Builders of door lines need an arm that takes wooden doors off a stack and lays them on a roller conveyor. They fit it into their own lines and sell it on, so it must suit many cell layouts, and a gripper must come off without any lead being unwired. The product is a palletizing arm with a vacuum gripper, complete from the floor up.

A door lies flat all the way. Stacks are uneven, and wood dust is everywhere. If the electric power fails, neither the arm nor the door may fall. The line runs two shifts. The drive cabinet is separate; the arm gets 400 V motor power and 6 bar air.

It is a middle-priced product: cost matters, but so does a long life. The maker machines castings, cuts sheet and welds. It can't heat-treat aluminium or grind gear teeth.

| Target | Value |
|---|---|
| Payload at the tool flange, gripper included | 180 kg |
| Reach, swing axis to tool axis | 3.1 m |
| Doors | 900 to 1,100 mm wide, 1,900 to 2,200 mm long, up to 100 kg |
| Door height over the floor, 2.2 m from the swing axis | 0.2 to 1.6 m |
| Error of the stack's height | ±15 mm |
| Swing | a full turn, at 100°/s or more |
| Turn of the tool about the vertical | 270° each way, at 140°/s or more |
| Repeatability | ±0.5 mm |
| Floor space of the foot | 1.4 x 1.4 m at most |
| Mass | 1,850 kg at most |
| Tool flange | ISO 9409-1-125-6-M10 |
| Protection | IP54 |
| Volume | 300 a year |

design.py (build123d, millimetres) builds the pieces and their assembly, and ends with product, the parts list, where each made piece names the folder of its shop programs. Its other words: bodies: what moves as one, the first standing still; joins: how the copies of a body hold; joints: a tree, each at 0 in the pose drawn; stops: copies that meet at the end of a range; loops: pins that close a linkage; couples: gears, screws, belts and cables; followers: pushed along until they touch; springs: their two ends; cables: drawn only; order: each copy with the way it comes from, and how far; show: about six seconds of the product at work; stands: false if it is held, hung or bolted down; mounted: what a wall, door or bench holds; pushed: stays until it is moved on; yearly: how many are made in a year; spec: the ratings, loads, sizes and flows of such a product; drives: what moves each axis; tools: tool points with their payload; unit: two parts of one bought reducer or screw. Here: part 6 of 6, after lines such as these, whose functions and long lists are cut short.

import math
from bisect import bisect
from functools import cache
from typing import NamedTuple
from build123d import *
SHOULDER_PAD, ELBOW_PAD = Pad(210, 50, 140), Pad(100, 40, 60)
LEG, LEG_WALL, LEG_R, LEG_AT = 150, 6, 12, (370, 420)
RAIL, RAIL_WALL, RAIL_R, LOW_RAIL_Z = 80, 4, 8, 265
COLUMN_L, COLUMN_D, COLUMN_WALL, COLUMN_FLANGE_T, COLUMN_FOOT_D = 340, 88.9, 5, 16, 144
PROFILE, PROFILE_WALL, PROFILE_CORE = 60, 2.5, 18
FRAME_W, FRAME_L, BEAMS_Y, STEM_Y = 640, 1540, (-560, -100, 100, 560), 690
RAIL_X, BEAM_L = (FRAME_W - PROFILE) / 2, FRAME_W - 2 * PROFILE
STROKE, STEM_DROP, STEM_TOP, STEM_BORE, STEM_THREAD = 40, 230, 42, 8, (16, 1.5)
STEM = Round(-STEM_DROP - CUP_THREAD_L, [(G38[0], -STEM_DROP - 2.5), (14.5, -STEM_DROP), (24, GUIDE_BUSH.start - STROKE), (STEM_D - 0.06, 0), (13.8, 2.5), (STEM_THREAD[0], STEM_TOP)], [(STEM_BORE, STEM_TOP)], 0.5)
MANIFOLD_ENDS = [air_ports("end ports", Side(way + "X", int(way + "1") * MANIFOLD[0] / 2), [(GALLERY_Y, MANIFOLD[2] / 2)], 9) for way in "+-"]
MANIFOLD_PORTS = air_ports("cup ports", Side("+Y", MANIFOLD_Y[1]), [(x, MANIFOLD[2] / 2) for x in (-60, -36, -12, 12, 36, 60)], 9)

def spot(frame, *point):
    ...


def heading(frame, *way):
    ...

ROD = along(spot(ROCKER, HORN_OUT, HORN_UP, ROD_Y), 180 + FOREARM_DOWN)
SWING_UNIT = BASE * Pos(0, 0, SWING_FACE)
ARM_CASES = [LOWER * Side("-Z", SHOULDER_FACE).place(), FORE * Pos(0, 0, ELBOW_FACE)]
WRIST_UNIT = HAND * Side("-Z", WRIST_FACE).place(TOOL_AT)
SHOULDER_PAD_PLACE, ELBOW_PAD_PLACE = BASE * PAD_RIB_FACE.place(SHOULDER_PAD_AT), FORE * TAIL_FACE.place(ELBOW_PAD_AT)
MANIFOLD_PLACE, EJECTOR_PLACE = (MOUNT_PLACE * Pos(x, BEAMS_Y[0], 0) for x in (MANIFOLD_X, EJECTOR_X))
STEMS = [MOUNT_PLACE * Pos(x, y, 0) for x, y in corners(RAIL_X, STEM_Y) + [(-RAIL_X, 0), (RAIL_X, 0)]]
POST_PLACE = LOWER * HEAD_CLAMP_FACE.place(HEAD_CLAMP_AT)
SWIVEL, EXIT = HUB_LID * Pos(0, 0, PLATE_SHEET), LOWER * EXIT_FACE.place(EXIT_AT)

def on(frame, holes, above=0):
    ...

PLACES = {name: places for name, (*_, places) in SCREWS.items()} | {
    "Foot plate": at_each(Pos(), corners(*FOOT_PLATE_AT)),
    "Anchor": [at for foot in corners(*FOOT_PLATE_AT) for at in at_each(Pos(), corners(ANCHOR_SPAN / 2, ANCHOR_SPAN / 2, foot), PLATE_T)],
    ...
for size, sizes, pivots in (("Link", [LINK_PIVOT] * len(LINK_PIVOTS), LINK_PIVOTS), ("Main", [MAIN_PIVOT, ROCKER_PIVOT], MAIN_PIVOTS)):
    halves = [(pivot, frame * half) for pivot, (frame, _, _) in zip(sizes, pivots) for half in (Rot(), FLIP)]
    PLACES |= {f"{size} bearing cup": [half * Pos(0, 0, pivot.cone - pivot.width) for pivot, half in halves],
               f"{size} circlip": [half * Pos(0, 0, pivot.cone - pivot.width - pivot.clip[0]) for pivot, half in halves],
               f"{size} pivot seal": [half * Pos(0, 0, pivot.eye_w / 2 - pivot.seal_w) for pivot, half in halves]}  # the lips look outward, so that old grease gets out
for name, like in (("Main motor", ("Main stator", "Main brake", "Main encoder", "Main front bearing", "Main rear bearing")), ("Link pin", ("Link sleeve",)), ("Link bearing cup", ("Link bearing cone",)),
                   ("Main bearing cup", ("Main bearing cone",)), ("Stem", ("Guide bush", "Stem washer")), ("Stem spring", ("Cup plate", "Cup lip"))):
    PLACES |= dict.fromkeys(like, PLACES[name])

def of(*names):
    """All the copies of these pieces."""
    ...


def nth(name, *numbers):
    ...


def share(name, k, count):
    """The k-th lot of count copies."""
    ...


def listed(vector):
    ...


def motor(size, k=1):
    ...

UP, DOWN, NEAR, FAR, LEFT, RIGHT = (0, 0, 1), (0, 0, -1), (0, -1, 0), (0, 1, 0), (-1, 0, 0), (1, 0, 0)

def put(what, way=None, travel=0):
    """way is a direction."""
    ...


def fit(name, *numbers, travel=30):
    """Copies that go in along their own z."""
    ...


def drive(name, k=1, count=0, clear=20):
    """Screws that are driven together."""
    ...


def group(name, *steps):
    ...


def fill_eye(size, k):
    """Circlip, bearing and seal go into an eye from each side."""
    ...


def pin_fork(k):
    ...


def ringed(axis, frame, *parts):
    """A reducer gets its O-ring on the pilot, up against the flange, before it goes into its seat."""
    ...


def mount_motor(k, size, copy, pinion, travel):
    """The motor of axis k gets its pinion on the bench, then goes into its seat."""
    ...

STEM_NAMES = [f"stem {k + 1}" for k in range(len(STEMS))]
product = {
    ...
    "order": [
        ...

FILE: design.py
        *[{"put": [copy for copy, at in zip(of(name), PLACES[name]) if way * at.position.X > 0], "path": [(0, 0, -2 * RAIL), (way * LEG_AT[0], 0, 0)]} for name in ("Base washer", "Base nut") for way in (-1, 1)],
        put(["@plug plate"], NEAR, 50), drive("Plate screw"), put(["@battery"], NEAR, 40), drive("Battery lid screw"),  # both are bedded on liquid gasket
        fit("Earth lug", 2, travel=10), drive("Earth screw", 2, 1),
        ringed("Swing", SWING_UNIT, "case", "carrier", "sleeve"), put(["@Swing reducer"], UP, 160), drive("Swing case screw"), put(of("Swing wheel"), UP, 30), drive("Swing wheel screw"),
        group("turntable", put(of("Turntable")), put(of("Swing carrier O-ring"), DOWN, 20), fit("Zero vane"), drive("Vane screw"), put(of("Input seal")[:1], NEAR, 40),
              put(of("Shoulder pad"), LEFT, 30), drive("Pad screw", 1, 2, SHOULDER_PAD.thick)),
        put(["@turntable"], UP, 100), drive("Swing carrier screw"), drive("Heel screw", clear=90), fit("Bonded seal", travel=200), drive("Pinion room screw", clear=200),
        fit("Grease nipple", 1), fit("Grease nipple", 2), fit("Main conduit clamp", 1), drive("Clamp screw", 2, 2),
        group("cable tube", put(of("Cable tube")), put(of("Edge bush"), DOWN, 20)), put(of("Tube O-ring"), UP, 20), put(["@cable tube"], UP, 300), put(of("Tube flange"), UP, 20), drive("Tube screw"), put(of("Tube grommet"), UP, 30),
        group("swing pinion", put(of("Swing pinion")), put(of("Pinion bearing inner ring", "Pinion bearing outer ring"), UP, 110), put(of("Pinion circlip"), UP, 90)), *mount_motor(1, "Main", 1, "@swing pinion", 200),
        ringed("Shoulder", ARM_CASES[0], "case", "carrier"), ringed("Elbow", ARM_CASES[1], "case", "carrier"),
        group("lower arm", put(of("Lower arm")), put(["@Shoulder reducer"], NEAR, 150), drive("Shoulder case screw"), fit("Buffer", 1, 2), drive("Buffer screw", 1, 2),
              fit("Drain plug", 2), fit("Drain plug", 3, travel=60), fit("Fixture plug", travel=260)),
        put(of("Shoulder carrier O-ring"), FAR, 30), put(["@lower arm"], FAR, 60), drive("Shoulder carrier screw"), *mount_motor(2, "Shoulder", 1, "Shoulder input gear-1", 150), put(of("Cable guard"), NEAR, 20), drive("Guard screw"),
        put(["Bracket dowel-1", "Diamond pin-2"], UP, 30), put(of("Link bracket"), UP, 30), drive("Bracket screw"),
        group("forearm", put(of("Forearm")), put(["@Elbow reducer"], FAR, 150), drive("Elbow case screw"), put(["Input seal-2"], NEAR, 60), *fill_eye("Main", 1),
              fit("Buffer", 3, 4, 5), drive("Buffer screw", 2, 2), drive("Buffer screw", 5, 1), fit("Pivot nipple", 5), fit("Grease nipple", 3, travel=40),
              put(of("Elbow pad"), ELBOW_PAD_PLACE, 30), drive("Pad screw", 2, 2, ELBOW_PAD.thick)),
        put(of("Carrier O-ring"), NEAR, 30), put(["@forearm"], NEAR, 60), drive("Elbow carrier screw", clear=50), *mount_motor(3, "Main", 2, "Elbow input gear-1", 170),
        put(of("Axle O-ring"), FAR, 30), put(of("Rocker axle"), FAR, 40), drive("Axle screw"),
        group("rocker", put(of("Rocker")), *fill_eye("Main", 2), *fill_eye("Link", 2), *fill_eye("Link", 3), fit("Pivot nipple", 2), fit("Pivot nipple", 3, 4)),
        put(["@rocker"], FAR, 160), put(nth("Preload shim", 6), FAR, 20), put(of("Axle cap"), FAR, 40), drive("Sleeve screw", 6, 1),
        group("link", put(of("Bowed link")), *fill_eye("Link", 1), fit("Pivot nipple", 1)), put(["@link"], (0.94, 0, 0.342), 160), *pin_fork(1), *pin_fork(2),
        ringed("Wrist", WRIST_UNIT, "case", "carrier", "sleeve"), group("wrist drive", put(["@Wrist reducer"]), put(of("Wrist wheel"), UP, 30), drive("Wrist wheel screw")),
        group("wrist motor", put(motor("Wrist") + of("Wrist rotor")), put(of("Wrist pinion"), DOWN, 70), drive("Wrist draw screw", clear=30)),
        group("plug holder", put(of("Plug holder")), put(of("Tool socket"), LEFT, 30), fit("Thin nut", 14)),
        group("tool flange", put(of("Tool flange")), put(of("Flange seal"), UP, 20), put(of("Flange O-ring"), UP, 20), fit("Drain plug", 4)),
        group("wrist", put(of("Wrist housing")), *fill_eye("Link", 4), put(["@wrist drive"], DOWN, 110), drive("Wrist case screw"), fit("Grease nipple", 4), fit("Pivot nipple", 6),
              put(of("Wrist tube O-ring"), UP, 20), put(of("Wrist tube"), UP, 160), drive("Wrist tube screw"),
              put(of("Wrist motor O-ring"), UP, 20), put(["@wrist motor"], UP, 110), drive("Wrist motor screw"), put(["@tool flange"], DOWN, 30), drive("Flange screw"), put(of("Tool dowel"), DOWN, 20),
              put(["@plug holder"], UP, 20), drive("Holder screw", clear=5), put(of("Motor shield"), NEAR, 20), drive("Shield screw"), fit("Conduit clamp", 2), drive("Clamp screw", 6, 2)),
        put(["@wrist"], LEFT, 160), *pin_fork(5), put(of("Upper rod"), heading(ROD, *FAR), 130), *pin_fork(3), *pin_fork(4),
        fit("Small plug", 4, 5, travel=16), fit("Small plug", 6, travel=16), put(of("Conduit distributor", "Distributor lid"), NEAR, 30), drive("Clamp screw", 4, 2, 70), fit("Conduit clamp", 1), drive("Clamp screw", 5, 2),
        put(of("Conduit elbow", "Elbow shell"), EXIT, 30), drive("Fitting screw", 2, 4),
        group("post", put(of("Conduit post")), fit("Post nut")), put(["@post"], POST_PLACE, 20), drive("Post screw"), fit("Main conduit clamp", 2), drive("Clamp screw", 3, 2),
        group("hub lid", put(of("Hub lid")), fit("Hub lid nut")), put(["@hub lid"], FAR, 20), drive("Hub lid screw"), put(of("Conduit swivel", "Swivel shell"), FAR, 20), drive("Fitting screw", 1, 4),
        *[step for k in (1, 2) for step in (fit("Window lid", k), drive("Window lid screw", k, 2))],
        group("column", put(of("Column tube")), put(of("Column head"), UP, 20), put(of("Column foot"), DOWN, 20), put(of("Column fin"), LEFT, 20)), put(["@column"], DOWN, 100), drive("Column screw", clear=COLUMN_L),
        group("valve", put(of("Valve", "Valve coil")), fit("Push-in elbow", 7, 8, travel=10), fit("Push-in elbow", 9, travel=10)),
        group("manifold", put(of("Manifold")), fit("Push-in fitting", 1, 2, 3, 4, 5, 6), fit("Push-in fitting", 7), put(of("Vacuum switch"), LEFT, 20)),
        group("ejector", put(of("Ejector")), fit("Push-in fitting", 8, 9, 10)),
        group("sensor", put(of("Sensor bracket")), put(of("Panel sensor"), UP, 40), fit("Sensor nut", 1), fit("Sensor nut", 2, travel=50)),
        *[group(body, put(nth("Stem", k)), put([f"Cup plate-{k}", f"Cup lip-{k}"], DOWN, 30), put(nth("Stem spring", k), UP, 300)) for k, body in enumerate(STEM_NAMES, 1)],
        *[group(f"rail {k}", put(nth("Frame rail", k)), put(share("Connector plate", k, 4), NEAR, FRAME_L)) for k in (1, 2)],
        group("gripper", put(["@rail 1"]), put(of("Cross beam"), LEFT, 30), drive("Beam screw", 1, 4, PROFILE),
              put(nth("Slot nut", 1, 4, 5, 8) + of("Slot nut")[8:], LEFT, BEAM_L), put(["@rail 2"], LEFT, 30), drive("Beam screw", 2, 4, PROFILE),
              put(nth("Slot nut", 2, 3), NEAR, 170), put(nth("Slot nut", 6, 7), FAR, 170), put(nth("Corner angle", 1, 2), NEAR, 30), put(nth("Corner angle", 3, 4), FAR, 30),
              *[drive("Angle screw", k, 1, 5) for k in range(1, 9)], put(of("Guide bush"), DOWN, 80), fit("End cap", 1, 4), fit("End cap", 2, 3),
              put(of("Mount plate"), UP, 20), drive("Mount screw"), fit("Foot dowel"), fit("Foot diamond pin"),
              put(["@manifold", "@ejector"], UP, 30), drive("Manifold screw"), drive("Ejector screw"), put(["@sensor"], DOWN, 50), drive("Sensor screw"),
              put(["@" + body for body in STEM_NAMES], DOWN, 130), fit("Stem washer", travel=60), fit("Thin nut", 1, 2, 3, 4, 5, 6, travel=50), fit("Thin nut", 7, 8, 9, 10, 11, 12, travel=50), fit("Push-in elbow", 1, 2, 3, 4, 5, 6)),
        put(["@gripper"], DOWN, 30), drive("Column foot screw", clear=PROFILE), put(of("Plate grommet"), DOWN, 30),
        put(of("Terminal box", "Box lid"), NEAR, 30), drive("Box screw"), put(of("Tool plug"), DOWN, 12), put(["@valve"], FAR, 30), drive("Valve screw"),
    ],
    "show": [
        {"move": {"shoulder": 16, "elbow": -4}, "seconds": 1.1},
        {"move": {body: STROKE / 2 for body in STEM_NAMES}, "seconds": 0.3},
        {"move": {"shoulder": -8, "elbow": -6, **{body: 0 for body in STEM_NAMES}}, "seconds": 1},
        {"move": {"swing": -100, "tool turn": 190, "shoulder": 8, "elbow": -22}, "seconds": 1.4},
        {"move": {"shoulder": 24, "elbow": -20}, "seconds": 0.7},
        {"move": {"swing": 0, "tool turn": 0, "shoulder": 0, "elbow": 0}, "seconds": 1.5},
    ],
    "stands": False,
    "mounted": of("Foot plate", "Anchor"),
    "spec": {"grams": 1643000, "volts": 400, "ip": 54, "flows": [  # the vacuum, from each cup up its stem, and through the manifold
        *[{"of": "air", "bar": 0.85, "in": listed(spot(stem, 0, 0, STEM.start - 10)), "out": listed(spot(stem, 0, 0, STEM_TOP + 5)), "bore": 5} for stem in STEMS],
        *[{"of": "air", "bar": 0.85, "in": listed(spot(port, 0, 0, -12)), "out": listed(spot(on(MANIFOLD_PLACE, MANIFOLD_ENDS[0])[0], 0, 0, -12)), "bore": 5} for port in on(MANIFOLD_PLACE, MANIFOLD_PORTS)]]},
}
